Subject: Palletizing robot arm for heavy bags

Hello,

We fill dense minerals into woven bags and still stack the heaviest ones with a hoist. We want a floor-standing palletizing robot arm, complete with its bag gripper, that we can also offer to other bagging plants. Plan for 150 a year.

The load is one bag of up to 120 kg: 600 to 800 mm long, 430 to 500 wide and 110 to 160 thick. The bags are porous and dusty. They arrive on 60 mm rollers, 800 long, at 90 mm pitch, with the roller tops 700 mm above the floor. The bag's centre there is 2,350 mm from the robot's centre.

Pallets stand on the floor, with their decks at 150 mm. Bag centres lie 1,450 to 2,000 mm from the robot's centre, and the stack may reach 1,600 mm. The arm must swing at least 140° to either side and make a loaded quarter turn in 2 s. Bags must stay level and be turned to any heading. No bag may fall in an emergency stop, or when power or air fails.

The feet must fit within 1,000 x 800 mm on a concrete slab. Our forklift can bring in 1,200 kg, gripper included. On site there is 400 V three-phase, 14 kVA, and air at 6 bar, both brought along the floor. The hall is dry but full of dust. Other grippers must fit later, so the tool flange follows ISO 9409-1 with six M8 on a 100 mm circle.

The maker is a steel welding and machining shop. It has no foundry, and this volume won't pay for patterns or press tools.

Regards,
Plant engineering

**Design reasoning**

**What the bag and the hall ask for**

The hardest static case is the pick-up at 2,350 mm with 120 kg. I allow 58 kg for the gripper and 35 kg for the wrist, both estimates until weighed. Near a stack the arm must also fold, and an emergency stop loads the bag sideways.

**1. Keep the bag level with rods, not with a motor**

A powered wrist would have to hold (120 + 58) × 9.81 × 0.24 = 419 N m at the arm's far end, and would add its own drive there. Two passive parallelograms do it instead. One links turret and elbow triangle, the other triangle and wrist. Four driven axes remain: waist, shoulder, elbow and tool.

With the wrist's own weight the rods carry about 490 N m. The front rod's lever is shortest with the forearm level: 340 × sin 38.5° = 212 mm, so 2.3 kN. The rear rod's is shortest with the arm leaning 32° back: 440 × sin 28.5° = 210 mm, so 2.3 kN. The 40 x 30 x 3 tubes buckle at about 70 kN, so strength doesn't set their size. Each eye has a sealed double-row bearing against the dust.

**2. Arm lengths from the infeed and the stack**

The upper arm is 1,110 mm, the forearm 1,200. The shoulder stands 185 out and 1,258 up, and the tool 240 beyond the wrist pivot. With 113° between the arms, shoulder and wrist pivot are 1,927 mm apart, so the radius is 1,927 + 185 + 240 = 2,352 mm. The controller stops the elbow there, because a straighter arm would overload the shoulder.

The two arms lie side by side, with 20 mm between their tubes, so they fold to 35° without touching. The price is twist in the upper arm, whose tube runs 170 mm beside the forearm's plane. The weight's 213 × 9.81 × 0.17 = 355 N m gives the closed section under 1 MPa of shear, and a brake stop an estimated 10.

The controller lets the forearm rise no further than level, where the turning gripper's cylinders clear it by about 60 mm. At 8° above level an estimated 18 mm would be left, and a squeezed buffer could use that up. The air tubes to the jaws arch higher and pass about 25 mm under the level forearm, less with the jaws set close, so their clearance is to be tested. The stack doesn't need more: with the tines at 1,600 mm the forearm still slopes down. The upper arm may lean 32° back, of which the nearest bag at that height takes about 8°.

**3. Hold the arm by its drives alone**

What hangs on the wrist pivot loads the shoulder with 213 × 9.81 × 1.927 = 4.0 kN m. The arms' own weight brings that to about 6.0 kN m. A counterweight for only half of it, 0.5 m behind the axis, would weigh 3,000 / (9.81 × 0.5) = 612 kg and break the forklift's limit. A spring balancer would relieve the reducer, but adds pivots and a part to maintain. I leave both out, so the reducer is fully used and its life stays open.

| Axis | Needed | Motor × ratio × 0.85 | Reducer, rated |
|---|---|---|---|
| Shoulder | 6.0 kN m | 48 × 201: 8.2 kN m | 6.0 at 7.5 rpm |
| Elbow, forearm level | 2.8 kN m | 35 × 156: 4.6 kN m | 2.8 at 10 rpm |
| Waist, quarter turn in 2 s | 2.4 kN m | 35 × 124: 3.7 kN m | 3.1 |
| Tool | acceleration only | 3.2 × 126: 0.34 kN m | 0.41 |

All four reducers are cycloidal units whose own bearings carry the next link. The elbow's drive sits on its axis. At full reach its 62 kg cost the shoulder 62 × 9.81 × 0.91 = 553 N m. A drive at the shoulder would save that, but needs another crank and rod.

**4. Leave the waist's centre to the cables**

A motor on the waist axis would block the way up. The waist reducer is hollow, and its motor stands 130 mm off the axis, driving a 101-tooth gear with a 29-tooth pinion. The harness hangs free for about 840 mm through a 62 mm sleeve, so 160° of turn twists it by 190° a metre.

At 162° a buffered dog meets a soft steel pin on the pedestal. In a full-speed crash the pin bends and is then replaced.

**5. Hollow sections for the structure**

- Upper arm: tube 200 x 150 x 8. 6.0 kN m on 288 cm³ gives 21 MPa.
- Forearm: tube 170 x 150 x 5. 2.8 kN m on 150 cm³ gives 19 MPa.
- Column: tube 260 x 140 x 10 under a 324 mm drum that holds the shoulder drive.
- Pedestal: four 100 mm square legs. The feet spread to 900 x 676 mm, with eight M20 anchors.

These stresses are low on purpose, since the welds see every cycle. They count weight only. With the side loads of each turn, the fatigue of the coped welds is still to be worked out, and may ask for thicker walls. Castings would allow smoother shapes, but need patterns.

**6. Reach under the bag, between the rollers**

Suction leaks through a porous bag, and side clamps rely on squeezing loose filling. So two jaws swing eight tines each under the bag. The tines are 20 wide at 90 mm pitch, which leaves 5 mm to the roller on each side. A handwheel and a right- and left-hand screw set the posts 390 to 550 mm apart.

A press plate comes down to 87 mm above the tines' heels and rises to 187. Its two 32 mm pistons push with 965 N. At an assumed friction of 0.4, the press, which acts on both faces of the bag, and the bag's weight hold 0.4 × (965 + 965 + 1,177) = 1,240 N along the tine bars. A brake stop at full reach asks about 1,170 N, and at 1.75 rad/s the bag also pulls outward with 120 × 1.75² × 2.35 = 864 N. At the worst heading that makes √(1,170² + 864²) = 1,450 N, which friction doesn't hold.

Check valves trap the air in the jaw and press cylinders, and an end lock drops into each shut jaw cylinder. At 5.5 bar, where the controller stops the arm, air and lock still hold (1,540 + 2,140) × 0.0905 = 333 N m a jaw, against an estimated 300 in a brake stop. The outward pull, acting up to 0.19 m below the jaw's shaft, adds (1,450 − 1,170) × 0.19 = 53 N m, so the jaws fall 20 N m short.

**How it is made at 150 a year**

- Tubes are sawn and coped. Plates are laser or plasma cut. Drum and hubs are rolled and seam welded.
- On the welded frames, bearing seats and reducer faces are cut after welding, because welding moves them. The parts carry stock there.
- Rings, webs, shafts and caps are turned. The pivot pins, stub shaft and wrist shaft are 42CrMo4.
- The waist gears are 16MnCr5, hobbed, case hardened and ground on their seats.
- Gripper plates, bars and slot profiles are aluminium, to spare the shoulder. Tines and swing arms are S355.
- Bought: motors with brakes and absolute encoders, reducers, bearings, guides, cylinders, valves and connectors.

**Leads, air and service access**

Power, signals and air enter a gasketed box in the pedestal's foot. Drives and safety circuits stand in a separate cabinet. Tool leads and air run in a 24 mm conduit along both arms. The gripper's air tubes hang in a loop long enough for half a turn either way. Only encoders have M16 plugs, so none can go into a power socket. The encoder battery is changed from outside, and pairs of pin holes find each axis's zero again.

**Order of assembly**

1. Weld, machine and paint the frames.
2. Screw the ring under the turntable, add the waist reducer with its gear, then the base flange.
3. Lower the turret on the pedestal's two dowels and screw it from inside. Wire the junction box's lid, draw its harness up through the sleeve and close the box.
4. Fit the waist motor, the shoulder drive and the upper arm.
5. Fit the elbow drive, forearm and stub shaft.
6. Hang the wrist and shim its bearings. Add triangle and rods, and check the flange for level.
7. Fit the gripper, built on the bench. Lay the leads, fill with grease, set the zeros and run in under load.

**Check against the brief**

- 120 kg at 2,350 mm: the reach is met, at 2,352 mm. The load there is to be tested, since the shoulder reducer has no static margin. Nor has the elbow's with the forearm level. Before that, the life of both has to be worked out from weighed masses and the real cycle: at 15 rpm they are rated only 4.9 and 2.5 kN m, and the axes run up to 13 and 16 rpm. If it falls short, larger reducers or a lighter gripper are needed.
- Stack: met on reach and height. With the tines at 1,600 mm the radius is √(1.927² − 0.912²) + 0.425 = 2.12 m, and at the pallet deck about 2.27 m. The nearest bags lie within the folding range. The jaws swing outward as they open, about 180 mm past the bag's sides, so beside a neighbour the bag must be let go above it. That drop, and how close to its neighbours a bag can be set down, are to be tested.
- Swing: met, 160° each way.
- Quarter turn: met by calculation. About 1,500 kg m² at 3,130 N m gives 0.84 s of ramp and 1.74 s in all. Settling is to be tested.
- Level bag, any heading: met by the rods and ±180° at the tool.
- Bag sizes and rollers: met on dimensions. About 275 mm of a 500 mm wide bag lies free between the tine tips, so its sag is to be tested.
- No dropped bag: not met. Friction falls 210 N short at 6 bar and 270 N at 5.5 bar, and dust may take more. So may a stop while lifting, which takes the bag's weight off the tines and has yet to be calculated. At 5.5 bar the jaws' hold falls 20 N m short too. Stops at both ends of the bag, set to its length, must hold it without friction, and stronger end locks must hold the jaws against twice the stop's load. Their weight has to be saved elsewhere, as the shoulder has no margin.
- Feet: met, 900 x 676 mm. The anchors' pull in a brake stop must be checked for the buyer's slab.
- Mass: specified at 870 kg, though adding up the links comes nearer 955. Both are under 1,200. To be weighed.
- Supply: 400 V and 6 bar met. 14 kVA isn't shown yet: the sum passes by only 4%, on assumed losses, and is to be measured. Shoulder and elbow lifting together at top speed would give 8.4 + 4.6 = 13 kW before losses, and 13 / 0.85 = 15.3 kW with those of the gears. So the controller must cap the motors' joint power at 10 kW, or lower if more is measured. The cap isn't in the model yet, and slows such lifts by a third. With 0.85 for motors and drives, 0.3 kW at 24 V and a power factor of 0.9 behind a line choke, all assumed, that takes (10 / 0.85 + 0.3) / 0.9 = 13.4 kVA. A quarter turn alone needs 3,130 × 1.75 / 0.85 = 6.4 kW and keeps its time.
- Dust: seals and gaskets at the joints and the box, to be tested. The gripper's guides and lead screw are drawn open and need covers.
- Tool flange: met on dimensions. The six M8, the dowel, the 125 mm rim and the 63 mm centring recess follow ISO 9409-1. Without the recess, a gripper that centres on it would need an adapter. It is 8 mm deep, and the screw heads lie below its floor. In a flange of 25 mm that would leave 4.5 mm of steel under the heads, so it is 33 mm thick and leaves 12.5. The grease stays 6 mm behind the recess. The heads' bores break the recess's wall and leave nine lands of about 8 mm, so how well it centres is to be tested.
- Maker: met, no castings of our own and no press tools.

Other weak spots: shoulder, elbow and tool have no mechanical stops, only the controller's limits. If those fail, the arm can pass the rods' dead points and tip the bag, so all three axes need buffered stops just outside their limits, sized for a full-speed crash. So does the forearm's slope: with the arm 32° back and 113° between the arms it would be 113 + 32 − 90 = 55°, past the front rod's dead point at 38.5°. The tool's stop must trail along for part of the turn, since a fixed one can't allow ±180°. What these stops add to the arm's weight has to be saved too, and so does the 0.5 kg that the flange's recess costs.

Still to be worked out are how the bag's end stops pass the rollers and the neighbours in the stack, which locks hold the jaws, and where each axis takes its crash. The model that follows has neither the bag's end stops, nor the stronger locks, nor the stops for shoulder, elbow, slope and tool, nor the power cap, nor the covers for the gripper's guides and lead screw. We can't release the robot until all of them are made and tested.

design.py (build123d, millimetres) builds the pieces and their assembly, and ends with product, the parts list, where each made piece names the folder of its shop programs. Its other words: bodies: what moves as one, the first standing still; joins: how the copies of a body hold; joints: a tree, each at 0 in the pose drawn; stops: copies that meet at the end of a range; loops: pins that close a linkage; couples: gears, screws, belts and cables; cables: drawn only; order: each copy with the way it comes from, and how far; show: about six seconds of the product at work; stands: false if it is held, hung or bolted down; mounted: what a wall, door or bench holds; yearly: how many are made in a year; spec: the ratings, loads, sizes and flows of such a product; drives: what moves each axis; tools: tool points with their payload. Part 1 of 5:

FILE: design.py
"""Four-axis bag palletizer, kg, on a pedestal, with a fork gripper.

Arm frames: x outward along the arm, y to its left, z up. Round pieces are built about z, plates and coped tubes lie in x and y.
"""
import functools
import math
from collections import defaultdict, namedtuple

from build123d import *


def polar(radius, degrees):
    return radius * math.cos(math.radians(degrees)), radius * math.sin(math.radians(degrees))


def circle_of(diameter, count, start=0):
    return [polar(diameter / 2, start + 360 * k / count) for k in range(count)]


def corners(x, y):
    return [(x, y), (-x, y), (-x, -y), (x, -y)]


def shifted(points, by):
    return [(x + by[0], y + by[1]) for x, y in points]


def motor_holes(motor):
    return circle_of(motor.circle, 4, 45)


def three_groups(diameter):
    """Four screws over each of a carrier's three posts."""
    return [polar(diameter / 2, post + step) for post in (60, 180, 300) for step in (-30, -10, 10, 30)]


# ---- Axes and pose
SHOULDER_OUT, SHOULDER_UP = 185, 1258
UPPER_ARM, FOREARM, TOOL_OUT = 1110, 1200, 240
REAR_HORN = polar(440, 150.5)
FRONT_HORN = polar(340, 38.5)
WAIST_AT, LEAN, PITCH, JAW_OPEN = 204, 38, -39, 45
BETWEEN_ARMS = 90 + LEAN + PITCH
WAIST_RANGE, LEAN_RANGE, TOOL_RANGE = 160, (-32, 75), 180
BETWEEN_RANGE = (35, 113)  # the controller stops the elbow at 113 degrees, where the radius is the rated 2350
PITCH_RANGE = (-100, 0)  # the controller's limits on the forearm's slope: the turning gripper passes well under it, the front rod stays 38 degrees off its dead points
MARK, MARK_DEEP, MARK_IN = 5, 6, 10  # a pin hole on each side of an axis: a two-pin gauge sets them in line to find the encoder's zero again

# ---- Screws: pitch, clearance hole, head diameter, key, counterbore
Thread = namedtuple("Thread", "pitch clear head key bore")
METRIC = {3: Thread(0.5, 3.4, 5.5, 2.5, 6.5), 4: Thread(0.7, 4.5, 7, 3, 8), 5: Thread(0.8, 5.5, 8.5, 4, 10), 6: Thread(1, 6.6, 10, 5, 11),
          8: Thread(1.25, 9, 13, 6, 15), 10: Thread(1.5, 11, 16, 8, 18), 12: Thread(1.75, 13.5, 18, 10, 20), 16: Thread(2, 17.5, 24, 14, 26)}
FIT, PRESS, WELD_GAP = 0.04, 0.02, 0.4  # on the diameter: off a pilot, onto a bearing seat, round a boss that is welded in
FACED, PIPE_STEP, WEB_LAND = 1, 2, 230  # milled off a face after welding; the shoulder in a rolled pipe that a web stops on; a web's faced land
NUTS = {6: (10, 5.2), 10: (16, 8.4), 12: (18, 10.8)}  # ISO 4032: across flats, height
G14, G18 = (13.157, 1.337), (9.728, 0.907)  # ISO 228 pipe threads: diameter, pitch

# ---- Bought drives
Motor = namedtuple("Motor", "frame length cap cap_length shaft shaft_length key pilot circle screw flange journal bearing bearing_width end_screw o_ring seal power_plug")
BASE_MOTOR = Motor(180, 250, 90, 40, 35, 65, 10, 114.3, 200, 12, 18, 40, 80, 18, 8, 120, 55, 40)
SHOULDER_MOTOR, ELBOW_MOTOR = BASE_MOTOR._replace(length=280), BASE_MOTOR
TOOL_MOTOR = Motor(80, 115, 72, 32, 19, 35, 6, 70, 90, 6, 9, 20, 42, 12, 5, 72, 32, 23)
MOTOR_SHOULDER, MOTOR_RING = 4, 2.5  # the shaft's shoulder before the flange; the cord of the O-ring in the flange
MOTOR_PILOT_HIGH, MOTOR_SEAL_WIDE = 3, 7  # an oil seal in the pilot keeps the reducer's grease out of motor and brake
ENCODER_PLUG = 16  # no power plug has this thread, so 400 V can't be plugged into an encoder
Reducer = namedtuple("Reducer", "body length nose skirt carrier hollow inner cranks crank pinion gears flange flange_from flange_to case_screw case_holes out_screw out_holes")
WAIST_REDUCER = Reducer(350, 124, 6, 0, 280, 125, 320, 108, 26, 62, 14, 440, 73, 108, 12, circle_of(410, 16, 11.25), 16, circle_of(230, 18, 10))
SHOULDER_REDUCER = Reducer(276, 125, 25, 0, 220, 40, 252, 66, 26, 15, 14, 325, 62, 88, 12, circle_of(300, 16, 11.25), 16, three_groups(180))
ELBOW_REDUCER = Reducer(245, 108, 12, 53, 176, 40, 214, 54, 22, 15, 14, 0, 0, 0, 12, circle_of(220, 12), 12, three_groups(144))
TOOL_REDUCER = Reducer(128, 64, 8, 0, 88, 16, 112, 28, 10, 7, 8, 159, 36, 49, 6, circle_of(145, 16, 11.25), 8, circle_of(68, 9, 20))
ELBOW_PILOT, THROW = 196, 1.5
KEEP_HOLES = circle_of(170, 3, 60)  # keep the base flange on the waist's carrier while the robot is lifted
ARM_GAP, TOOL_GAP = 88, 50  # from a motor's flange to its reducer
WAIST_RATIO, SHOULDER_RATIO, ELBOW_RATIO, TOOL_RATIO = 35.61, 201, 156, 126

# ---- Pedestal
PEDESTAL, PEDESTAL_HIGH, TOP_THICK, SEAT_DEEP, TOP_HOLE = 660, 720, 20, 1, 150
LEG, LEG_WALL, LEG_CORNER, RAIL_HIGH, VENT = 100, 5, 10, 80, 6
FOOT, FOOT_WIDE, FOOT_THICK, FOOT_OUT, ANCHOR = 230, 190, 15, 120, 20
LEG_AT = (PEDESTAL - LEG) / 2
LEG_LONG = PEDESTAL_HIGH - TOP_THICK - FOOT_THICK
ANCHOR_HOLES = [(FOOT / 2 - 40, side * (FOOT_WIDE / 2 - 35)) for side in (1, -1)]
# The junction box stands in the bottom frame, and the connector panel is its lid
BOX, BOX_WIDE, BOX_HIGH, BOX_WALL, BOX_CORNER, BOX_FLOOR, BOX_UP = 400, 200, 65, 10, 20, 3, 8
BOX_Y = LEG + (BOX_WIDE - PEDESTAL) / 2
PANEL_THICK, GASKET, GASKET_WIDE, GASKET_SQUEEZE = 4, 2, 14, 0.3
PANEL_HOLES = [(x, side * (BOX_WIDE - BOX_WALL) / 2) for side in (1, -1) for x in (-165, -55, 55, 165)] + [(side * (BOX - BOX_WALL) / 2, 0) for side in (1, -1)]
SOCKETS, SOCKET_CUT, SOCKET_HOLES = [(-55, 0), (-145, 0)], (35, 112), corners(16, 65)  # size 24B heavy-duty housings, 58 across their latches
BOARD, BOARD_WIDE, BOARD_THICK, BOARD_AT, STANDOFF = 80, 50, 1.6, (120, 55), 10
BOARD_HOLES = corners(35, 20)
BULKHEAD, BATTERY_LONG = 20, 55
BATTERY_AT, AIR_AT, EARTH_AT, HARNESS_AT = (25, 60), (15, 10), (15, -55), (90, -35)
LOCK_WASHER, LUG_THIN, LUG_LONG, LUG_BARREL = 0.8, 1, 18, 8  # the earth wires' ring terminals
STUD_AT, STUD_FLANGE, STUD_LONG = (-100, -68), (14, 2), 14  # the pedestal's own earth stud, on the box's floor; its flange is left bare

# ---- Waist
BASE_FLANGE, BASE_THICK, SPIGOT = 430, 13, 5
CARRIER_AT = PEDESTAL_HIGH - SEAT_DEEP + BASE_THICK
WAIST_INPUT_AT = CARRIER_AT + WAIST_REDUCER.length
RING_AT = WAIST_INPUT_AT - WAIST_REDUCER.flange_from
TABLE, TABLE_WIDE, TABLE_THICK, TABLE_CORNER, TABLE_AT, TABLE_RECESS = 660, 620, 25, 70, 915, 2
TABLE_UNDER = TABLE_AT - TABLE_RECESS
TABLE_TOP = TABLE_UNDER + TABLE_THICK
RING_HIGH, RING_BORE, TABLE_LAND = TABLE_AT - RING_AT, 326, 450
RING_PILOT, RING_SPIGOT, GROOVE_BORE, GROOVE_DEEP = 336, 4, 304, 4.5  # the ring's spigot centres the table, in a groove that is cut with the centre bearing's seat
TABLE_HOLES = [polar(180, a) for a in (30, 50, 70, 90, 110, 130, -50, -70, -90, -110, -130)]
TABLE_CLAMPS = corners(260, 240)  # hold the table while its underside is faced
DOWEL, DOWEL_ANGLE, SLOT_PLAY = 12, 100, 2  # one dowel clocks the table, in a radial slot so that it can't fight the pilot
TABLE_DOWEL = polar(200, DOWEL_ANGLE)
TABLE_PLUGS, PLUG = [polar(125, 80), polar(125, -95)], 10  # grease in and air out
BASE_DRAIN = (49, 0)  # old grease leaves under the reducer
BASE_DOWEL, BASE_DOWEL_LONG, BASE_DOWELS = 16, 30, circle_of(372, 2, WAIST_AT)  # place the robot on its pedestal, the first in a slot of the base flange
BASE_MARK, RING_MARK = (*polar(BASE_FLANGE / 2, WAIST_AT + 180), BASE_THICK / 2), (-WAIST_REDUCER.flange / 2, 0, MARK_IN)
# The waist's stop: a pin of soft steel stands on the pedestal behind the ring, and a buffered dog inside the table's skirt meets it 2 degrees past the range.
# The buffers take a slow touch. A crash at full speed and load, 2.3 kJ, bends the pin's neck at 16 kN m, twice the drive's peak, and ends within 8 degrees;
# the pin is then changed. A hardened dowel, which is drawn out from below by its thread, takes its shear and two M16 its moment
STOP_ANGLE, STOP_OUT, STOP_AT, STOP_OVER = 45, 247, 885, 2
STOP_THICK, STOP_NECK, STOP_HIGH, STOP_FOOT, STOP_FOOT_HIGH, STOP_FILLET = 30, 50, 183, 150, 50, 15
STOP_SCREW, STOP_SCREWS, STOP_DOWEL, STOP_DOWEL_LONG, STOP_PRESS = 16, (55, -55), 20, 40, 0.03
STOP_SEAT, STOP_PULLER = polar(STOP_OUT, STOP_ANGLE), (10, 18)
STOP_HOLES = shifted([polar(side, STOP_ANGLE + 90) for side in STOP_SCREWS], STOP_SEAT)
BUFFER, BUFFER_HIGH, BUFFER_STUD, BUFFER_STUD_LONG = 30, 20, 8, 20
DOG, DOG_THICK, DOG_LEAN, DOG_BACK = (231, 275), 50, 180 - WAIST_RANGE - STOP_OVER, STOP_NECK / 2 + BUFFER_HIGH
BUFFER_SEATS = [((*shifted([polar(STOP_OUT, side * DOG_LEAN)], polar(DOG_BACK, side * (DOG_LEAN - 90)))[0], STOP_AT - TABLE_UNDER + DOG_THICK), (*polar(1, side * (DOG_LEAN + 90)), 0))
                for side in (1, -1)]  # on the dog: the place, and the way that the buffer looks
SKIRT, SKIRT_WIDE, SKIRT_HIGH, SKIRT_THICK = 606, 562, 50, 12
SLEEVE, SLEEVE_BORE, SLEEVE_COLLAR, SLEEVE_HOLE = 70, 62, 74, 74
SLEEVE_SEAL, SLEEVE_PRESS, SLEEVE_UNDER = (SLEEVE, 90, 7), 0.08, 6
BUSH, BUSH_BORE, BUSH_MOUTH, BUSH_LONG = 126, 60, 76, 14  # keeps the harness off the sleeve's steel
BUSH_HOLES, BUSH_PLAY, BUSH_WINDOW = circle_of(100, 3, 60), 0.4, 18  # screwed under the base flange, with play round the sleeve's collar and a window for the drain plug
BUSH_AT = CARRIER_AT - BASE_THICK - SLEEVE_UNDER - BUSH_LONG
COLLAR, COLLAR_LIP, GROMMET, GROMMET_LONG = 78, (58, 2), 62, 16  # one grips the harness on the turntable, one on the junction box
# The leads' lanes through grommets and sleeve: place and diameter
LANES = {("waist", "power"): ((1.5, 20.5), 16), ("shoulder", "power"): ((-16, 10.5), 19), ("elbow", "power"): ((17.5, 11), 16),
         ("waist", "encoder"): ((-4.5, -1), 8), ("shoulder", "encoder"): ((-18.5, -10.5), 8), ("elbow", "encoder"): ((3.5, 6), 8),
         "rim light": ((-13, -20.5), 9), "arm light": ((24, -2.5), 9), "conduit": ((8.5, -14), 24)}
MODULE, PINION_TEETH, WHEEL_TEETH, BACKLASH = 2, 29, 101, 0.1
# The motor stands three teeth of the pair to the left, so that a straight driver passes the fin's cap
WAIST_MOTOR_AT = polar(MODULE * (PINION_TEETH + WHEEL_TEETH) / 2, 180 - 3 * 360 / (PINION_TEETH + WHEEL_TEETH))
# The pad is milled on its own. Its spigot sets the gears' centres, in a bore of the table that is cut from below with the centre bearing's seat
PAD, PAD_CORNER, PAD_THICK, PAD_PILOT, PAD_SPIGOT, PAD_GAP = 164, 10, 19, 122, 4, 1
PAD_PLAY = 0.1  # off its milled spigot; it moves the gears' backlash by 0.04 at most
PAD_AT = TABLE_TOP - FACED
PAD_WELLS = [(-64, 48), (-64, -48)]  # two more table screws, sunk in the motor pad, where the fin lifts the table
PAD_HOLES, PAD_THREADS = shifted(PAD_WELLS, WAIST_MOTOR_AT), shifted(motor_holes(BASE_MOTOR), WAIST_MOTOR_AT)
PINION_LONG, PINION_FACE, PINION_HUB = 62, 25, 50
WHEEL_FACE, WHEEL_HUB, WHEEL_BORE, WHEEL_PILOT, WHEEL_OVER = 22, 14, 76, 86, 20
WHEEL_HOLES = circle_of(108, 6)
WHEEL_BEARING, WHEEL_SHOULDER, WHEEL_RELIEF = (85, 110, 13), 91, 103  # 61817, the centre gear's upper bearing, in the turntable
WHEEL_SHOULDER_UP = TABLE_AT - WAIST_INPUT_AT - WHEEL_OVER
WHEEL_SEAT_DEEP = TABLE_RECESS + WHEEL_BEARING[2]
SLEEVE_SEAL_DEEP = WHEEL_SEAT_DEEP + 1 + SLEEVE_SEAL[2]
END_WASHER, END_WASHER_THICK = 45, 4

# ---- Shoulder; places across the arm are measured to its left
COLUMN, COLUMN_WIDE, COLUMN_WALL, COLUMN_CORNER, COLUMN_V = 260, 140, 10, 15, -20
DRUM, DRUM_WALL, DRUM_FROM, DRUM_TO, DRUM_RING, DRUM_WEB = 324, 15, -150, 50, 35, 30
SHOULDER_MOTOR_V = -100
SHOULDER_INPUT_V = SHOULDER_MOTOR_V + ARM_GAP
DRUM_PLUGS, DRUM_LAND, DRUM_SPIGOT = [(0, 120), (0, -120)], 260, 4
DRUM_SEAT, DRUM_LONG = DRUM - 2 * (DRUM_WALL - PIPE_STEP), DRUM_TO - DRUM_RING - DRUM_FROM
DRUM_SEATS = (SHOULDER_MOTOR_V + DRUM_WEB - DRUM_FROM, DRUM_SPIGOT + 1)  # how deep, from the first end and from the last
DRUM_MARK = (-DRUM / 2, 0, DRUM_RING - MARK_IN)
COLUMN_LONG = SHOULDER_UP - TABLE_TOP
COLUMN_VENT = (COLUMN_LONG - 30, -COLUMN / 2, 0)
FIN_THICK, FIN_V, FIN_TOP, FIN_FOOT, FIN_BACK, FIN_FRONT = 12, -90, 1366, -325, -215, 80
WINDOW, FIN_CAP = (-260, 5, 1015), (-230, 63)
FIN_CAP_WIDE, FIN_CAP_V = 70, -101  # its inner edge leaves room for the waist motor's screws
WINDOW_CORNER, FIN_TOE, FIN_TOE_HIGH = 8, 25, 4  # the feet run out into the window, so that their welds end at low stress
LUG_THICK, LUG_FOOT, LUG_NOSE, HORN_RADIUS = 20, (-205, -20), 35, 48
TAB, TAB_HIGH, TAB_THICK, TAB_UP = 90, 40, 6, 995

# ---- Arms
HUB, PIPE_WALL, HUB_LONG, HEAD_LONG, HUB_V, WEB, RECESS = 273, 12, 170, 160, 90, 35, 5
HUB_BORE = HUB - 2 * PIPE_WALL
WEB_SEAT = HUB_BORE + 2 * PIPE_STEP
DIAPHRAGM, DIAPHRAGM_V, DIAPHRAGM_HOLE, DIAPHRAGM_HOLES = 6, 184, 14, [polar(100, 110), polar(100, 230)]
SHOULDER_WEB_V = SHOULDER_INPUT_V + SHOULDER_REDUCER.length - RECESS
HUB_SEATS = (SHOULDER_WEB_V + WEB - HUB_V, HUB_V + HUB_LONG - DIAPHRAGM_V)
HUB_MARK = (0, -HUB / 2, MARK_IN)
UPPER_DEEP, ARM_WIDE, UPPER_WALL, ARM_CORNER = 200, 150, 8, 16
UPPER_V = HUB_V + HEAD_LONG / 2
HEAD_WEB_V, ADAPTER, ADAPTER_LONG, ADAPTER_BORE, ADAPTER_FLOOR = 200, 226, 70, 100, 10
HEAD_LAND = ELBOW_REDUCER.body - 2  # the reducer's face ends where a cutter still clears the pipe
HEAD_SEATS = (0, HUB_V + HEAD_LONG - HEAD_WEB_V + WEB - FACED)
ADAPTER_PORT, ADAPTER_PORT_LONG, PORT_BORE, PORT_THREAD = (-ADAPTER / 2, 0, 10), 58, 6, 10  # grease in on the elbow's input side
ELBOW_MOTOR_V = HEAD_WEB_V + ADAPTER_LONG
ELBOW_INPUT_V = HEAD_WEB_V - ARM_GAP
FORE_WEB_V = ELBOW_INPUT_V - ELBOW_REDUCER.length + RECESS
FORE_PLUGS = [polar(72, 0), polar(72, 120)]
FORE_DEEP, FORE_WALL, FORE_NOSE = 170, 5, 25
CONDUIT, STRIP = LANES["conduit"][1], LANES["arm light"][1]
FORE_CLAMPS, FORE_CONDUIT_V = (190, 620, 1100), -5
UPPER_CLAMPS, UPPER_CONDUIT_V = (260, 560, 860), -15
CLAMP_OUT = 21  # from a conduit's middle to its clamp's screw
CABLE_CLAMPS, CABLE_CLAMP_OUT, CABLE_PAIR = (220, 520, 820), 24, 15  # the elbow motor's leads: from the power lead to the screw and to the encoder lead
CABLE_V = UPPER_V + UPPER_CONDUIT_V + CLAMP_OUT + CABLE_CLAMP_OUT
CLAMP_SCREW, BAR_VENT, BAR_VENT_AT = 5, 3, 60
FORE_CLIPS, UPPER_CLIPS, CLIP_IN = (190, 480, 770, 1050), (190, 450, 710), 20

# ---- Pivots
TAPER, TAPER_SEAL, BALL = (50, 80, 20), (60, 80, 8), (30, 62, 23.8)
TAPER_SEAT, BALL_SEAT, PIN_SEAT = TAPER[1] - PRESS, BALL[1] - PRESS, BALL[0] - 2 * PRESS  # N7 for the outer rings, R7 for the pins
BAR, BAR_WIDE, BAR_WALL, BAR_CORNER, TRIANGLE_V = 40, 30, 3, 5, -99
BOSS_LONG, HORN_BOSS, TRIANGLE_BOSS = 36, 70, 95
BOSS_V = TRIANGLE_V + BOSS_LONG / 2
PIN_HEAD, PIN_HEAD_THICK, PIN_THREAD, SPACER, SPACER_LONG = 64, 14, 10, 38, 8
EYE, EYE_LONG, EYE_LIP, EYE_GAP, CAP_THICK = 90, 44, 5, 3, 9
EYE_V = BOSS_V - BOSS_LONG - EYE_GAP
EYE_HOLES = circle_of(76, 6, 30)
STUB_FLANGE, STUB_THICK, STUB_PILOT, STUB_SHOULDER, STUB_THREAD = 110, 16, 40, 39, 14
STUB_HOLES = circle_of(84, 6)
STUB_V = FORE_WEB_V - WEB
TRIANGLE_HUB, TRIANGLE_HUB_LONG, TRIANGLE_HUB_V, HUB_SEAT, HUB_LAND = 110, 80, -55, 30, 12
HUB_HOLES = circle_of(95, 6, 30)
UPPER_CLAMP_HOLES = [(x, UPPER_DEEP / 2, -UPPER_CONDUIT_V - CLAMP_OUT) for x in UPPER_CLAMPS + CABLE_CLAMPS]
FORE_CLAMP_HOLES = [(x, FORE_DEEP / 2, -FORE_CONDUIT_V - CLAMP_OUT) for x in FORE_CLAMPS]
HOUSING, HOUSING_LONG, HOUSING_SEAT = 105, 168, 30
REAR_AT, FRONT_AT = (math.degrees(math.atan2(z, x)) for x, z in (REAR_HORN, FRONT_HORN))
TOP_BAR_AT = math.degrees(math.atan2(FRONT_HORN[1] - REAR_HORN[1], FRONT_HORN[0] - REAR_HORN[0]))
REAR_ROD, FRONT_ROD = (UPPER_ARM, EYE, EYE), (FOREARM, EYE, EYE)  # between centres, and the diameters of the ends
TOP_BAR = (math.dist(REAR_HORN, FRONT_HORN), TRIANGLE_BOSS, TRIANGLE_BOSS)
REAR_STRUT = (math.hypot(*REAR_HORN), TRIANGLE_HUB, TRIANGLE_BOSS, REAR_AT)
FRONT_STRUT = (math.hypot(*FRONT_HORN), TRIANGLE_HUB, TRIANGLE_BOSS, FRONT_AT)

# ---- Wrist; heights are from the wrist pivot
WRIST_HALF, WRIST_HIGH, WRIST_PLATE, FLOOR_THICK, FLOOR_FROM = 100, 62, 12, 20, 110
WRIST_FRONT = TOOL_OUT + WRIST_HALF
HORN_FOOT, GUSSET_TOP = 140, 195
TOOL_INPUT_AT = TOOL_REDUCER.flange_from - WRIST_HIGH + FACED
FLOOR_SEAT, FLOOR_MARK = TOOL_REDUCER.flange + 2, (WRIST_HALF, 0, FLOOR_THICK / 2)
TOOL_MOTOR_AT = TOOL_INPUT_AT + TOOL_GAP
CUP, CUP_HIGH, CUP_TOP, CUP_PLUGS = 145, TOOL_MOTOR_AT + WRIST_HIGH - FLOOR_THICK, 20, [(0, 55), (0, -55)]
WRIST_CAP, WRIST_CAP_THICK, WRIST_COVER, WRIST_COVER_THICK = 120, 6, 106, 6
WRIST_CAP_HOLES, SHIM = circle_of(88, 4), 1
# A screw under each cover draws its cap tight on the shaft's end. The shim rings between them preload the bearings by 0.03, whatever the cheeks do
WRIST_SHAFT, TIE_SCREW, SHIM_RING = 173, 12, (40, 50, 1)
WRIST_CAP_FLOOR = WRIST_HALF + SHIM - WRIST_SHAFT / 2 - SHIM_RING[2]
TOOL_FLANGE, TOOL_FLANGE_THICK, TOOL_RECESS = 125, 33, 4
TOOL_CENTRE, TOOL_CENTRE_DEEP = 63, 8  # the centring recess of ISO 9409-1; the flange's screw heads lie below its floor
FLANGE_WELL, FLANGE_PORT, FLANGE_PORT_LONG = (12, 11), (*polar(TOOL_FLANGE / 2, 120), 22), 60  # old grease leaves at the rim, from a well under the carrier's bore
FLANGE_MARK = (-TOOL_FLANGE / 2, 0, 22)
TOOL_HOLES, TOOL_DOWEL, TOOL_SCREW = circle_of(100, 6, 30), polar(50, 0), 8  # rim, threads and dowel of ISO 9409-1-100-6-M8
TOOL_FACE = TOOL_INPUT_AT - TOOL_REDUCER.length + TOOL_RECESS - TOOL_FLANGE_THICK
VALVE_BAR, VALVE_BAR_HIGH, VALVE_BAR_THICK, VALVE_BAR_UP = (222, 500), 40, 8, 38
VALVE_BAR_HOLES, VALVE_AT = [(240, 50), (288, 40)], (440, 35)
VALVE_HOLES = [(VALVE_AT[0] + side * 11, VALVE_AT[1] + 13) for side in (1, -1)]

# ---- Gripper: x along the tine bars, y along the rails
PLATE, PLATE_WIDE, PLATE_THICK, PLATE_RECESS, RISER_HIGH = 240, 220, 12, 2, 50
PLATE_SEAT = TOOL_FLANGE + 0.15
PLATE_TOP = TOOL_FACE + PLATE_RECESS
PLATE_UNDER = PLATE_TOP - PLATE_THICK
PROFILE, PROFILE_LONG, PROFILE_X, CORE = 30, 840, 105, 6.8  # 30 x 60 profile, slot 8
SLOT = [(4.1, 0), (4.1, 2.2), (8.25, 2.2), (8.25, 5), (4.25, 9)]  # half width, depth
RISER_HOLES = (-95, -70, 70, 95)
PROFILE_TOP = PLATE_UNDER - RISER_HIGH
PROFILE_MID, PROFILE_UNDER = PROFILE_TOP - PROFILE, PROFILE_TOP - 2 * PROFILE
JAW_Y, JAW_TRAVEL, GUIDE_HIGH, GUIDE_LONG = 210, 40, 24, 240
BLOCK_LONG, BLOCK_AT = 57, 44  # two blocks on each rail take a jaw's tipping moment as a couple
GUIDE_HOLES, BLOCK_HOLES = [(0, y) for y in (-90, -30, 30, 90)], corners(13, 13)
CARRIAGE, CARRIAGE_WIDE, CARRIAGE_THICK, TONGUE, TONGUE_TO, LEVER_SLOT = 334, 150, 10, 120, 168, (20, 122)
CARRIAGE_TOP = PROFILE_UNDER - GUIDE_HIGH
PILLOW_X, PILLOW_HIGH, PILLOW_BOLTS = 148, 36.5, 105  # UCP205
SHAFT_AT = CARRIAGE_TOP - CARRIAGE_THICK - PILLOW_HIGH
SHAFT, JOURNAL, ARM_SEAT, JOURNAL_X, ARM_X, SWING_THICK = 30, 25, 22, 133.7, 171, 20
ARM_KEY, LEVER_KEY, KEYWAY_OVER = (6, 6, 18, 3.5), (8, 7, 28, 4), 8  # DIN 6885 B: wide, high, long, depth in the shaft; under 360 MPa in a brake stop with the rated bag
SWING_HUB, SWING_LONG, SWING_OUT, SWING_STEP = 80, 188, (60, 72, 82), 115
LEVER, LEVER_THICK, LEVER_FOOT, LEVER_HEAD, LEVER_PIN, LEVER_HUB, LEVER_HUB_LONG = 98, 15, 40, 34, 16, 52, 36
STROKE = 2 * LEVER * math.sin(math.radians(JAW_OPEN / 2))
CYLINDER_UP = LEVER * math.cos(math.radians(JAW_OPEN / 2))
TRUNNION_Y, TRUNNION_X, TRUNNION, TRUNNION_THICK, TRUNNION_WIDE, TRUNNION_FEET = 140, 38, 16, 12, 40, 12
TRUNNION_UP = SHAFT_AT + CYLINDER_UP - CARRIAGE_TOP
TINE_BAR, TINE_BAR_LONG, BAR_DOWN, TINES, TINE_PITCH = 20, 660, (95, 175), 8, 90
TINE_X = [TINE_PITCH * (k - (TINES - 1) / 2) for k in range(TINES)]
TINE_WIDE, POST_THICK, POST_FROM, POST_TO = 20, 15, 85, 226
POST_SCREW, POST_SCREW_DOWN = 5, BAR_DOWN[1] - TINE_BAR / 2 - 4.5  # its head lies over the lower bar, and catches a post whose screws come loose
TINE_THICK, TINE_FROM, TINE_LEG, TINE_BEND, TINE_ANGLE, TINE_LONG = 10, 188, 38, 20, 85, 115
BAR_IN = SWING_OUT[0] - TINE_BAR
LEAD_X, LEAD, LEAD_PITCH, LEAD_END, LEAD_NUT, LEAD_NUT_SCREWS = 148, 16, 2, 12, 24, 17  # a lead angle of 2.4 degrees against 7 of friction
LEAD_UP = PROFILE_MID + 10
NUT_BLOCK, NUT_BLOCK_THICK, NUT_BLOCK_FEET = 36, 20, 11
END_THICK, END_WIDE, HANDWHEEL = 10, 76, 90
# With 965 N on it a 120 kg bag is held along the tine bars by 1240 N of friction. A brake stop at full reach asks 1170, and 1450 with the outward pull, which friction doesn't hold
PRESS_BODY, PRESS_BORE, PRESS_ROD, PRESS_RODS, PRESS_STROKE = (98, 38, 210), 32, 16, [(27, 0), (-27, 0)], 100
PRESS_HOLES, PRESS_FOOT, PRESS_FOOT_HOLES = corners(26, 10), 110, [(-45, 0), (45, 0)]
PRESS_PLATE, PRESS_WIDE, PRESS_HIGH, PRESS_THICK = 450, 120, 32, 3
PRESS_LINE = [(side * (PRESS_WIDE - PRESS_THICK) / 2, z) for side, z in ((-1, PRESS_HIGH), (-1, PRESS_THICK / 2), (1, PRESS_THICK / 2), (1, PRESS_HIGH))]
PRESS_PAD, PRESS_PAD_WIDE, PRESS_PAD_THICK, PRESS_PAD_HOLE = 440, 100, 5, 16  # grips the bag, and stands over the screws' heads
PRESS_FOOT_AT = PLATE_UNDER - PRESS_BODY[2] - 16
CORE_HOLES = [(0, -PROFILE / 2), (0, PROFILE / 2)]
RISER_SCREWS = [(side * PROFILE_X, y) for side in (1, -1) for y in RISER_HOLES]
PILLOW_SCREWS = corners(PILLOW_X, PILLOW_BOLTS / 2)
BLOCK_SCREWS = [hole for middle in corners(PROFILE_X, BLOCK_AT) for hole in shifted(BLOCK_HOLES, middle)]
TRUNNION_SCREWS = shifted(corners(TRUNNION_X + TRUNNION_THICK / 2, TRUNNION_FEET), (0, TRUNNION_Y))
NUT_BLOCK_SCREWS = [(side * LEAD_X + step * NUT_BLOCK_FEET, 0) for side in (1, -1) for step in (1, -1)]
SHAFT_KEYS = [(0, SHAFT, LEVER_KEY), *[(side * (ARM_X + SWING_THICK / 2), ARM_SEAT, ARM_KEY) for side in (1, -1)]]
TRUNNION_HOLES = [(side * TRUNNION_FEET, -TRUNNION_UP, TRUNNION_THICK / 2) for side in (1, -1)]
NUT_BLOCK_HOLES = [(side * NUT_BLOCK_FEET, CARRIAGE_TOP - LEAD_UP, NUT_BLOCK_THICK / 2) for side in (1, -1)]
LEAD_NUT_HOLES, LEAD_BUSH_AT = [(0, LEAD_NUT_SCREWS), (0, -LEAD_NUT_SCREWS)], (LEAD_X - PROFILE_X, LEAD_UP - PROFILE_MID)
LEVER_EYE, BAR_SCREWS = polar(LEVER, 90 - JAW_OPEN / 2), [(side * (ARM_X + SWING_THICK / 2), 0) for side in (1, -1)]
MANIFOLDS, MANIFOLD_HIGH, SPLITTER_AT = [(-40, -98), (40, -98)], 20, (0, 80)
TUBE_CLAMP_Y, TUBE_CLAMP_HIGH, TUBE_PAIR = -170, 27, 20  # DIN 3015-3 twin clamp: the fixed end of the tool axis' loop
HOSE_ARM, HOSE_WIDE, HOSE_UP, HOSE_THICK, HOSE_Y = 150, 25, 42, 6, -15
HOSE_LINE = [(-PROFILE, HOSE_THICK / 2), (HOSE_UP, HOSE_THICK / 2), (HOSE_UP, HOSE_ARM)]
# Depths of blind threads and counterbores, by the piece or the screw that they belong to
DEEP = {"panel": 13, "keep": 18, "keep head": 8.5, "stop dowel": 23, "buffer": 22, "bush": 10, "bush head": 8, "slot": 18, "waist case": 24, "table": 32, "dowel": 20, "wheel head": 9, "shoulder case": 22, "shoulder motor": 20, "elbow head": 13, "elbow motor": 25, "stub": 18, "stub head": 6,
        "cap": 13, "cap head": 4, "puller": 14, "tie": 26, "tie head": 12.5, "tool case": 13.5, "tool motor": 13, "flange head": 16.5, "press head": 7.5, "core": 20, "block": 13, "block head": 5.5, "nut": 10, "shaft end": 15}


# ---- Features that many pieces share
def rounded_off(points):
    """A half section from (r, z) points; a third number breaks that corner by so much."""
    out = []
    for before, point, after in zip(points[-1:] + points[:-1], points, points[1:] + points[:1]):
        here = Vector(point[:2])
        out += [here + (Vector(other[:2]) - here).normalized() * point[2] for other in (before, after)] if len(point) > 2 else [here]
    return [(p.X, p.Y) for p in out]


def half_section(*points):
    return Face(Wire.make_polygon([(r, 0, z) for r, z in rounded_off(list(points))]))


def ring_section(bore, outside, low, high, edge=0.5):
    return half_section((bore / 2, low, edge), (outside / 2, low, edge), (outside / 2, high, edge), (bore / 2, high, edge))


def on(points, z=0):
    return [Pos(x, y, z) for x, y in points]


def under(points, z=0):
    return [Pos(x, y, z) * Rot(180, 0, 0) for x, y in points]


def facing(point, way):
    return Location(Plane(origin=point, z_dir=way))


def cut_at(places, *points):
    with Locations(*places):
        add(Solid.revolve(half_section(*points), 360, Axis.Z), mode=Mode.SUBTRACT)


def bored(places, d, depth):
    cut_at(places, (0, 0), (d / 2, 0), (d / 2, -depth), (0, -depth))


def cleared(places, screw, depth):
    bored(places, METRIC[screw].clear, depth)


def counterbored(places, screw, depth, sunk):
    clear, bore = METRIC[screw].clear / 2, METRIC[screw].bore / 2
    cut_at(places, (0, 0), (bore, 0), (bore, -sunk), (clear, -sunk), (clear, -depth), (0, -depth))


def tapped(places, screw, depth):
    """A blind thread, drilled three pitches deeper."""
    core, drilled = (screw - METRIC[screw].pitch) / 2, depth + 3 * METRIC[screw].pitch
    cut_at(places, (0, 0), (screw / 2, 0), (screw / 2, -depth), (core, -depth), (core, -drilled), (0, -drilled - 0.6 * core))


def reamed_blind(places, d, depth):
    cut_at(places, (0, 0), (d / 2, 0), (d / 2, -depth), (0, -depth - 0.3 * d))


def dowel_slot(point, d):
    """A dowel's hole, drawn out along the radius."""
    with BuildSketch() as slot:
        with Locations(point):
            SlotOverall(d + SLOT_PLAY, d + PRESS, rotation=math.degrees(math.atan2(point[1], point[0])))
    return slot.sketch


def slot_from_below(point, d, z, depth):
    """With a lead-in at its mouth."""
    extrude(Pos(0, 0, z) * dowel_slot(point, d), depth, dir=(0, 0, 1), mode=Mode.SUBTRACT)
    chamfer(edges().filter_by(lambda edge: abs(edge.center().Z - z) < 0.01 and math.dist(tuple(edge @ 0.5)[:2], point) < d / 2 + SLOT_PLAY), 0.5)


def outward(point):
    """Stands on a round piece's rim, and looks away from its axis."""
    return facing(point, (*point[:2], 0))


def zero_mark(point):
    reamed_blind([outward(point)], MARK, MARK_DEEP)


def grease_port(point, depth):
    """A taper plug's thread in a rim, and the passage behind it."""
    core = (PLUG - 1) / 2
    cut_at([outward(point)], (0, 0), (PLUG / 2, 0), (PLUG / 2, -PORT_THREAD), (core, -PORT_THREAD), (core, -PORT_THREAD - 3), (0, -PORT_THREAD - 3 - 0.6 * core))
    reamed_blind([outward(point)], PORT_BORE, depth)


def rod(d, low, high, at=(0, 0), mode=Mode.ADD):
    with Locations((*at, low)):
        Cylinder(d / 2, high - low, align=(Align.CENTER, Align.CENTER, Align.MIN), mode=mode)


def block(x, y, z, mode=Mode.ADD):
    with Locations((x[0], y[0], z[0])):
        Box(x[1] - x[0], y[1] - y[0], z[1] - z[0], align=Align.MIN, mode=mode)


def hollow_section(wide, high, wall, corner, plane):
    with BuildSketch(plane) as section:
        RectangleRounded(wide, high, corner)
        RectangleRounded(wide - 2 * wall, high - 2 * wall, corner - wall, mode=Mode.SUBTRACT)
    return section.sketch


def tube_along_x(deep, wide, wall, corner, start, end):
    extrude(hollow_section(deep, wide, wall, corner, Plane.YZ.offset(start)), end - start)


def cope_tip(diameter, deep):
    """How far from a pipe's centre the tip of a tube that is coped to it lies; the tip keeps a land of 1 mm."""
    return math.sqrt(diameter ** 2 - (deep - 2) ** 2) / 2


def tangent_to(centre, radius, point, side):
    """Where a line from the point touches the circle."""
    dx, dy = point[0] - centre[0], point[1] - centre[1]
    x, y = polar(radius, math.degrees(math.atan2(dy, dx) + side * math.acos(radius / math.hypot(dx, dy))))
    return centre[0] + x, centre[1] + y


def keyway_top(shaft, key):
    """The floor of a hub's keyway from its axis, to DIN 6885."""
    return shaft / 2 + (3.3 if key > 6 else 2.8)


def gear_outline(teeth):
    pitch, base = MODULE * teeth / 2, MODULE * teeth / 2 * math.cos(math.radians(20))
    root, tip = pitch - 1.25 * MODULE, pitch + MODULE
    involute = lambda r: math.tan(math.acos(min(base / r, 1))) - math.acos(min(base / r, 1))
    half = lambda r: math.degrees((math.pi * MODULE / 2 - BACKLASH) / (2 * pitch) + involute(pitch) - involute(r))
    flank, edges = (root, (root + tip) / 2, tip), []
    for k in range(teeth):
        mid, step = 360 * k / teeth, 360 / teeth
        rising, falling = [polar(r, mid - half(r)) for r in flank], [polar(r, mid + half(r)) for r in flank[::-1]]
        edges += [Edge.make_three_point_arc(*rising), Edge.make_line(rising[-1], falling[0]), Edge.make_three_point_arc(*falling),
                  Edge.make_line(falling[-1], polar(root, mid + step - half(root)))]
    return Face(Wire(edges))


def folded(points, thick, wide):
    """A strip on this middle line in x and z, bent with an inside radius of 1.25 thicknesses."""
    with BuildSketch(Plane.XZ) as section:
        with BuildLine():
            FilletPolyline(*points, radius=1.75 * thick)
        trace(line_width=thick)
    extrude(section.sketch, wide / 2, both=True)


# ---- Pedestal: a MAG weldment
def make_leg():
    with BuildPart() as leg:
        tube_along_x(LEG, LEG, LEG_WALL, LEG_CORNER, 0, LEG_LONG)
        bored(on([(LEG_LONG - RAIL_HIGH / 2, 0)], LEG / 2), VENT, LEG_WALL)  # vents into the cross rail
    return leg.part


def make_cross_rail():
    with BuildPart() as rail:
        tube_along_x(LEG, RAIL_HIGH, LEG_WALL, LEG_CORNER, LEG - PEDESTAL / 2, PEDESTAL / 2 - LEG)
        bored(under([(0, 0)], -RAIL_HIGH / 2), VENT, LEG_WALL)
    return rail.part


def make_foot_plate():
    with BuildPart() as foot:
        with BuildSketch():
            RectangleRounded(FOOT, FOOT_WIDE, 6)
            with Locations(*ANCHOR_HOLES):
                Circle(ANCHOR / 2 + 2, mode=Mode.SUBTRACT)
        extrude(amount=FOOT_THICK)
    return foot.part


def make_top_plate():
    with BuildPart() as plate:
        with BuildSketch():
            RectangleRounded(PEDESTAL, PEDESTAL, LEG_CORNER)
            Circle(TOP_HOLE / 2, mode=Mode.SUBTRACT)
        extrude(amount=TOP_THICK)
        bored(on([(0, 0)], TOP_THICK), BASE_FLANGE + 1, SEAT_DEEP)
        cleared(on(WAIST_REDUCER.out_holes, TOP_THICK), WAIST_REDUCER.out_screw, TOP_THICK)
        bored(under(corners(LEG_AT, LEG_AT)), VENT, TOP_THICK)  # vents of the legs
        bored(under(BASE_DOWELS), BASE_DOWEL - PRESS, TOP_THICK)
        bored(under([STOP_SEAT]), STOP_DOWEL - STOP_PRESS, TOP_THICK)
        bored(under(STOP_HOLES), STOP_SCREW, TOP_THICK)
    return plate.part


def make_box_wall():
    with BuildPart() as wall:
        extrude(hollow_section(BOX, BOX_WIDE, BOX_WALL, BOX_CORNER, Plane.XY), BOX_HIGH)
        tapped(on(PANEL_HOLES, BOX_HIGH), 5, DEEP["panel"])
    return wall.part


def make_box_floor():
    with BuildPart() as floor:
        with BuildSketch():
            RectangleRounded(BOX - BOX_WALL, BOX_WIDE - BOX_WALL, BOX_CORNER - BOX_WALL / 2)
        extrude(amount=BOX_FLOOR)
    return floor.part


def make_panel_gasket():
    with BuildPart() as gasket:
        extrude(hollow_section(BOX, BOX_WIDE, GASKET_WIDE, BOX_CORNER, Plane.XY), GASKET)
        bored(under(PANEL_HOLES), 5.2, GASKET)
    return gasket.part


def make_connector_panel():
    with BuildPart() as panel:
        with BuildSketch():
            RectangleRounded(BOX, BOX_WIDE, BOX_CORNER)
            with Locations(*SOCKETS):
                Rectangle(*SOCKET_CUT, mode=Mode.SUBTRACT)
        extrude(amount=PANEL_THICK)
        cleared(under(PANEL_HOLES), 5, PANEL_THICK)
        bored(under([hole for socket in SOCKETS for hole in shifted(SOCKET_HOLES, socket)]), 4, PANEL_THICK)
        bored(under(shifted(BOARD_HOLES, BOARD_AT)), 3, PANEL_THICK)
        cleared(under([EARTH_AT]), 6, PANEL_THICK)
        bored(under([AIR_AT, BATTERY_AT]), BULKHEAD + 0.5, PANEL_THICK)
        bored(under([HARNESS_AT]), GROMMET, PANEL_THICK)
    return panel.part


def make_harness_collar():
    (lip, thick), high = COLLAR_LIP, COLLAR_LIP[1] + GROMMET_LONG
    with BuildPart() as collar:
        revolve(half_section((lip / 2, 0, 0.5), (COLLAR / 2, 0, 0.5), (COLLAR / 2, high, 3), (GROMMET / 2, high, 1), (GROMMET / 2, thick), (lip / 2, thick)), Axis.Z)
    return collar.part


def make_battery_board():
    with BuildPart() as board:
        with BuildSketch():
            Rectangle(BOARD, BOARD_WIDE)
            with Locations(*BOARD_HOLES):
                Circle(1.6, mode=Mode.SUBTRACT)
        extrude(amount=BOARD_THICK)
    return board.part


# ---- Waist
def make_base_flange():
    bore, pilot, rim, top = SLEEVE / 2, (WAIST_REDUCER.hollow - FIT) / 2, BASE_FLANGE / 2, BASE_THICK + SPIGOT
    with BuildPart() as flange:
        revolve(half_section((bore, 0, 1), (rim, 0, 0.5), (rim, BASE_THICK, 1), (pilot, BASE_THICK), (pilot, top, 1), (bore, top, 1)), Axis.Z)
        cleared(under(WAIST_REDUCER.out_holes), WAIST_REDUCER.out_screw, BASE_THICK)
        counterbored(under(KEEP_HOLES), 8, BASE_THICK, DEEP["keep head"])
        slot_from_below(BASE_DOWELS[0], BASE_DOWEL, 0, BASE_THICK)
        bored(under(BASE_DOWELS[1:]), BASE_DOWEL + PRESS, BASE_THICK)
        tapped(under(BUSH_HOLES), 5, DEEP["bush"])
        bored(under([BASE_DRAIN]), PLUG, top)
        zero_mark(BASE_MARK)
    return flange.part


def make_cable_sleeve():
    bore, seat, land, top = SLEEVE_BORE / 2, (SLEEVE + SLEEVE_PRESS) / 2, SLEEVE / 2, TABLE_TOP - 1 - PEDESTAL_HIGH + SEAT_DEEP
    with BuildPart() as sleeve:
        revolve(half_section((bore, -SLEEVE_UNDER, 1), (SLEEVE_COLLAR / 2, -SLEEVE_UNDER, 0.5), (SLEEVE_COLLAR / 2, 0), (seat, 0), (seat, BASE_THICK + SPIGOT),
                             (land, BASE_THICK + SPIGOT + 1), (land, top, 1.5), (bore, top, 1)), Axis.Z)
    return sleeve.part


def make_sleeve_bush():
    bore, seat, floor, top = BUSH_BORE / 2, (SLEEVE_COLLAR + BUSH_PLAY) / 2, BUSH_LONG - BUSH_PLAY, BUSH_LONG + SLEEVE_UNDER
    with BuildPart() as bush:
        revolve(half_section((BUSH_MOUTH / 2, 0), (BUSH / 2, 0, 0.5), (BUSH / 2, top, 0.5), (seat, top, 0.5), (seat, floor), (bore, floor), (bore, floor - 3),
                             (BUSH_MOUTH / 2 - 5, 5)), Axis.Z)
        counterbored(under(BUSH_HOLES), 5, top, DEEP["bush head"])
        bored(under([BASE_DRAIN]), BUSH_WINDOW, top)
    return bush.part


def make_stop_pin():
    """x along the dog's path, y up. Milled all round, so that its neck bends without cracking."""
    with BuildPart() as pin:
        with BuildSketch() as outline:
            Rectangle(STOP_FOOT, STOP_FOOT_HIGH, align=(Align.CENTER, Align.MIN))
            Rectangle(STOP_NECK, STOP_HIGH, align=(Align.CENTER, Align.MIN))
            fillet(outline.vertices().filter_by(lambda v: abs(v.X) < STOP_NECK and abs(v.Y - STOP_FOOT_HIGH) < 1), STOP_FILLET)
            fillet(outline.vertices().group_by(Axis.Y)[-1], 3)
        extrude(amount=STOP_THICK)
        cleared([facing((x, 0, STOP_THICK / 2), (0, -1, 0)) for x in STOP_SCREWS], STOP_SCREW, STOP_FOOT_HIGH)
        reamed_blind([facing((0, 0, STOP_THICK / 2), (0, -1, 0))], STOP_DOWEL + PRESS, DEEP["stop dowel"])
    return pin.part


def make_stop_dog():
    """x outward from the waist's axis. Each flank lies parallel to the pin where it meets it."""
    flank = [(x, (polar(x, DOG_LEAN)[1] - DOG_BACK) / math.cos(math.radians(DOG_LEAN))) for x in DOG]
    with BuildPart() as dog:
        with BuildSketch():
            Polygon(*[(x, -y) for x, y in flank], *flank[::-1], align=None)
        extrude(amount=DOG_THICK)
        tapped([facing(*seat) for seat in BUFFER_SEATS], BUFFER_STUD, DEEP["buffer"])
    return dog.part


def make_base_ring():
    pilot, rim, step = (WAIST_REDUCER.body + FIT) / 2, WAIST_REDUCER.flange / 2, WAIST_REDUCER.flange_from + 2
    spigot, top = (RING_PILOT - FIT) / 2, RING_HIGH + RING_SPIGOT
    with BuildPart() as ring:
        revolve(half_section((pilot, 0, 1), (rim, 0, 1), (rim, RING_HIGH, 1), (spigot, RING_HIGH), (spigot, top, 0.5), (RING_BORE / 2, top, 1), (RING_BORE / 2, step), (pilot, step)), Axis.Z)
        tapped(under(WAIST_REDUCER.case_holes), WAIST_REDUCER.case_screw, DEEP["waist case"])
        tapped(on(TABLE_HOLES + PAD_HOLES, RING_HIGH), 16, DEEP["table"])
        reamed_blind(on([TABLE_DOWEL], RING_HIGH), DOWEL - PRESS, DEEP["dowel"])
        zero_mark(RING_MARK)
    return ring.part


def centre_gear_blank():
    bore, pilot, hub, rim, top = WHEEL_BORE / 2, (WHEEL_PILOT - FIT) / 2, WAIST_REDUCER.pinion, MODULE * (WHEEL_TEETH + 2) / 2, WHEEL_HUB + WHEEL_FACE
    shoulder, journal, end = WHEEL_SHOULDER / 2, (WHEEL_BEARING[0] + PRESS) / 2, WHEEL_SHOULDER_UP + WHEEL_BEARING[2]
    return half_section((bore, -3, 0.5), (pilot, -3, 0.5), (pilot, 0), (hub, 0, 0.5), (hub, WHEEL_HUB, 1), (rim, WHEEL_HUB), (rim, top), (shoulder, top), (shoulder, WHEEL_SHOULDER_UP),
                        (journal, WHEEL_SHOULDER_UP), (journal, end, 1), (bore, end, 1))


def make_centre_gear():
    with BuildPart() as gear:
        revolve(centre_gear_blank(), Axis.Z)
        extrude(Pos(0, 0, -3) * gear_outline(WHEEL_TEETH), WHEEL_SHOULDER_UP + WHEEL_BEARING[2] + 3, dir=(0, 0, 1), mode=Mode.INTERSECT)
        counterbored(on(WHEEL_HOLES, WHEEL_HUB + WHEEL_FACE), 8, WHEEL_HUB + WHEEL_FACE, DEEP["wheel head"])
    return gear.part


def waist_pinion_blank():
    bore, rim = BASE_MOTOR.shaft / 2 + PRESS / 2, MODULE * (PINION_TEETH + 2) / 2
    return half_section((bore, 0, 0.5), (rim, 0), (rim, PINION_FACE), (PINION_HUB / 2, PINION_FACE, 1), (PINION_HUB / 2, PINION_LONG, 1), (bore, PINION_LONG, 0.5))


def make_waist_pinion():
    with BuildPart() as pinion:
        revolve(waist_pinion_blank(), Axis.Z)
        extrude(gear_outline(PINION_TEETH), PINION_LONG, dir=(0, 0, 1), mode=Mode.INTERSECT)
        block((0, keyway_top(BASE_MOTOR.shaft, BASE_MOTOR.key)), (-BASE_MOTOR.key / 2, BASE_MOTOR.key / 2), (0, PINION_LONG), Mode.SUBTRACT)
    return pinion.part


def make_end_washer():
    with BuildPart() as washer:
        with BuildSketch():
            Circle(END_WASHER / 2)
            Circle(METRIC[8].clear / 2, mode=Mode.SUBTRACT)
        extrude(amount=END_WASHER_THICK)
    return washer.part

# ---- Turntable: a MAG weldment
def make_turntable():
    land, pilot, groove, floor = TABLE_LAND / 2, RING_PILOT / 2, GROOVE_BORE / 2, TABLE_RECESS + GROOVE_DEEP
    seat, relief, seal = (WHEEL_BEARING[1] + PRESS) / 2, WHEEL_RELIEF / 2, SLEEVE_SEAL[1] / 2
    with BuildPart() as table:
        with BuildSketch():
            RectangleRounded(TABLE, TABLE_WIDE, TABLE_CORNER)
            Circle(SLEEVE_HOLE / 2, mode=Mode.SUBTRACT)
        extrude(amount=TABLE_THICK)
        with BuildSketch(Plane.XY.offset(TABLE_THICK)):
            with Locations(WAIST_MOTOR_AT):
                RectangleRounded(PAD + 2 * PAD_GAP, PAD + 2 * PAD_GAP, PAD_CORNER + PAD_GAP)
        extrude(amount=-FACED, mode=Mode.SUBTRACT)
        cut_at(under([(0, 0)]), (0, 0), (land, 0), (land, -TABLE_RECESS), (pilot, -TABLE_RECESS, 0.5), (pilot, -floor), (groove, -floor), (groove, -TABLE_RECESS),
               (seat, -TABLE_RECESS, 1), (seat, -WHEEL_SEAT_DEEP), (relief, -WHEEL_SEAT_DEEP), (relief, -WHEEL_SEAT_DEEP - 1),
               (seal, -WHEEL_SEAT_DEEP - 1, 1), (seal, -SLEEVE_SEAL_DEEP), (0, -SLEEVE_SEAL_DEEP))
        slot_from_below(TABLE_DOWEL, DOWEL, TABLE_RECESS, DEEP["slot"])
        bored(under([WAIST_MOTOR_AT]), PAD_PILOT, TABLE_THICK)
        bored(under(PAD_THREADS), BASE_MOTOR.screw, TABLE_THICK)
        cleared(under(TABLE_HOLES + PAD_HOLES), 16, TABLE_THICK)
        cleared(under(TABLE_CLAMPS), 6, TABLE_THICK)
        bored(under(TABLE_PLUGS), PLUG, TABLE_THICK)
    return table.part


def skirt_bar(length):
    with BuildPart() as bar:
        Box(length, SKIRT_THICK, SKIRT_HIGH)
    return bar.part


def make_long_skirt():
    return skirt_bar(SKIRT)


def make_short_skirt():
    return skirt_bar(SKIRT_WIDE - 2 * SKIRT_THICK)


def make_motor_pad():
    bore, spigot = (BASE_MOTOR.pilot + FIT) / 2, (PAD_PILOT - PAD_PLAY) / 2
    with BuildPart() as pad:
        with BuildSketch():
            RectangleRounded(PAD, PAD, PAD_CORNER)
            Circle(bore, mode=Mode.SUBTRACT)
        extrude(amount=PAD_THICK)
        chamfer(pad.faces().sort_by(Axis.Z)[-1].inner_wires()[0].edges(), 0.5)
        revolve(half_section((bore, -PAD_SPIGOT), (spigot, -PAD_SPIGOT, 1), (spigot, 0), (bore, 0)), Axis.Z)
        cleared(under(motor_holes(BASE_MOTOR)), BASE_MOTOR.screw, PAD_THICK)
        bored(under(PAD_WELLS), METRIC[16].bore, PAD_THICK)
    return pad.part


def column_outline():
    with BuildSketch() as outline:
        Polygon(*[(x, side * COLUMN / 2) for x, side in ((cope_tip(DRUM, COLUMN), -1), (COLUMN_LONG, -1), (COLUMN_LONG, 1), (cope_tip(DRUM, COLUMN), 1))], align=None)
        Circle(DRUM / 2, mode=Mode.SUBTRACT)
    return outline.sketch


def make_column():
    with BuildPart() as column:
        tube_along_x(COLUMN, COLUMN_WIDE, COLUMN_WALL, COLUMN_CORNER, cope_tip(DRUM, COLUMN), COLUMN_LONG)
        extrude(column_outline(), COLUMN_WIDE, both=True, mode=Mode.INTERSECT)
        bored([facing(COLUMN_VENT, (0, -1, 0))], VENT, COLUMN_WALL)
    return column.part


def pipe(outside, wall, length, seats):
    """A rolled shell, bored so deep from its first end and from its last."""
    with BuildSketch() as section:
        Circle(outside / 2)
        Circle(outside / 2 - wall, mode=Mode.SUBTRACT)
    extrude(section.sketch, length)
    for end, depth in zip(under([(0, 0)]) + on([(0, 0)], length), seats):
        if depth:
            bored([end], outside - 2 * (wall - PIPE_STEP), depth)


def make_drum():
    with BuildPart() as drum:
        pipe(DRUM, DRUM_WALL, DRUM_LONG, DRUM_SEATS)
    return drum.part


def drum_ring_section(stock=0):
    bore, spigot, top = (SHOULDER_REDUCER.body + FIT) / 2 - stock, (DRUM_SEAT - WELD_GAP) / 2, DRUM_RING + stock
    return half_section((bore, -DRUM_SPIGOT, 1 + stock), (spigot, -DRUM_SPIGOT, 1), (spigot, 0), (DRUM / 2, 0, 1), (DRUM / 2, top, 1 + stock), (bore, top, 1 + 2 * stock))


def make_drum_ring():
    with BuildPart() as ring:
        revolve(drum_ring_section(), Axis.Z)
        tapped(on(SHOULDER_REDUCER.case_holes, DRUM_RING), SHOULDER_REDUCER.case_screw, DEEP["shoulder case"])
        zero_mark(DRUM_MARK)
    return ring.part


def drum_web_section(stock=0):
    bore, land, rim = (SHOULDER_MOTOR.pilot + FIT) / 2, DRUM_LAND / 2, (DRUM_SEAT - WELD_GAP) / 2
    return half_section((bore, -stock, 1 + stock), (land, -stock), (land, FACED), (rim, FACED, 1), (rim, DRUM_WEB, 0.5), (bore, DRUM_WEB, 1))


def make_drum_web():
    with BuildPart() as web:
        revolve(drum_web_section(), Axis.Z)
        tapped(under(motor_holes(SHOULDER_MOTOR)), SHOULDER_MOTOR.screw, DEEP["shoulder motor"])
        bored(under(DRUM_PLUGS), PLUG, DRUM_WEB)
    return web.part


def make_fin():
    back, front, top = WINDOW
    with BuildPart() as fin:
        with BuildSketch() as outline:
            Polygon((FIN_FOOT, TABLE_TOP), (FIN_FRONT, TABLE_TOP), (FIN_FRONT, FIN_TOP), (FIN_BACK, FIN_TOP), align=None)
            with Locations(((back + front) / 2, TABLE_TOP + FIN_TOE_HIGH)):
                Rectangle(front - back, top - TABLE_TOP - FIN_TOE_HIGH, align=(Align.CENTER, Align.MIN), mode=Mode.SUBTRACT)
            for row, radius in ((-1, WINDOW_CORNER), (0, FIN_TOE)):
                fillet(outline.face().inner_wires()[0].vertices().group_by(Axis.Y)[row], radius)
            with Locations(((back + front) / 2, TABLE_TOP)):
                Rectangle(front - back - 2 * FIN_TOE, 4 * FIN_TOE_HIGH, mode=Mode.SUBTRACT)
            with Locations((SHOULDER_OUT, SHOULDER_UP)):
                Circle(DRUM / 2, mode=Mode.SUBTRACT)
        extrude(amount=FIN_THICK, dir=(0, 0, 1))
    return fin.part


def make_fin_cap():
    with BuildPart() as cap:
        block(FIN_CAP, (-FIN_CAP_WIDE / 2, FIN_CAP_WIDE / 2), (0, FIN_THICK))
    return cap.part


def make_horn_lug():
    pin, foot = (SHOULDER_OUT + REAR_HORN[0], SHOULDER_UP + REAR_HORN[1]), FIN_TOP + FIN_THICK
    back, nose = (LUG_FOOT[0], foot), (LUG_FOOT[1], foot + LUG_NOSE)
    with BuildPart() as lug:
        with BuildSketch():
            with BuildLine():
                sides = Polyline(tangent_to(pin, HORN_RADIUS, back, -1), back, (LUG_FOOT[1], foot), nose, tangent_to(pin, HORN_RADIUS, nose, 1))
                ThreePointArc(sides @ 1, (pin[0], pin[1] + HORN_RADIUS), sides @ 0)
            make_face()
            with Locations(pin):
                Circle((HORN_BOSS + WELD_GAP) / 2, mode=Mode.SUBTRACT)
        extrude(amount=LUG_THICK, dir=(0, 0, 1))
    return lug.part


def make_cable_tab():
    with BuildPart() as tab:
        with BuildSketch():
            RectangleRounded(TAB, TAB_HIGH, 3)
            with Locations((-TAB / 2 + 15, 0)):
                Circle(5, mode=Mode.SUBTRACT)
        extrude(amount=TAB_THICK)
    return tab.part
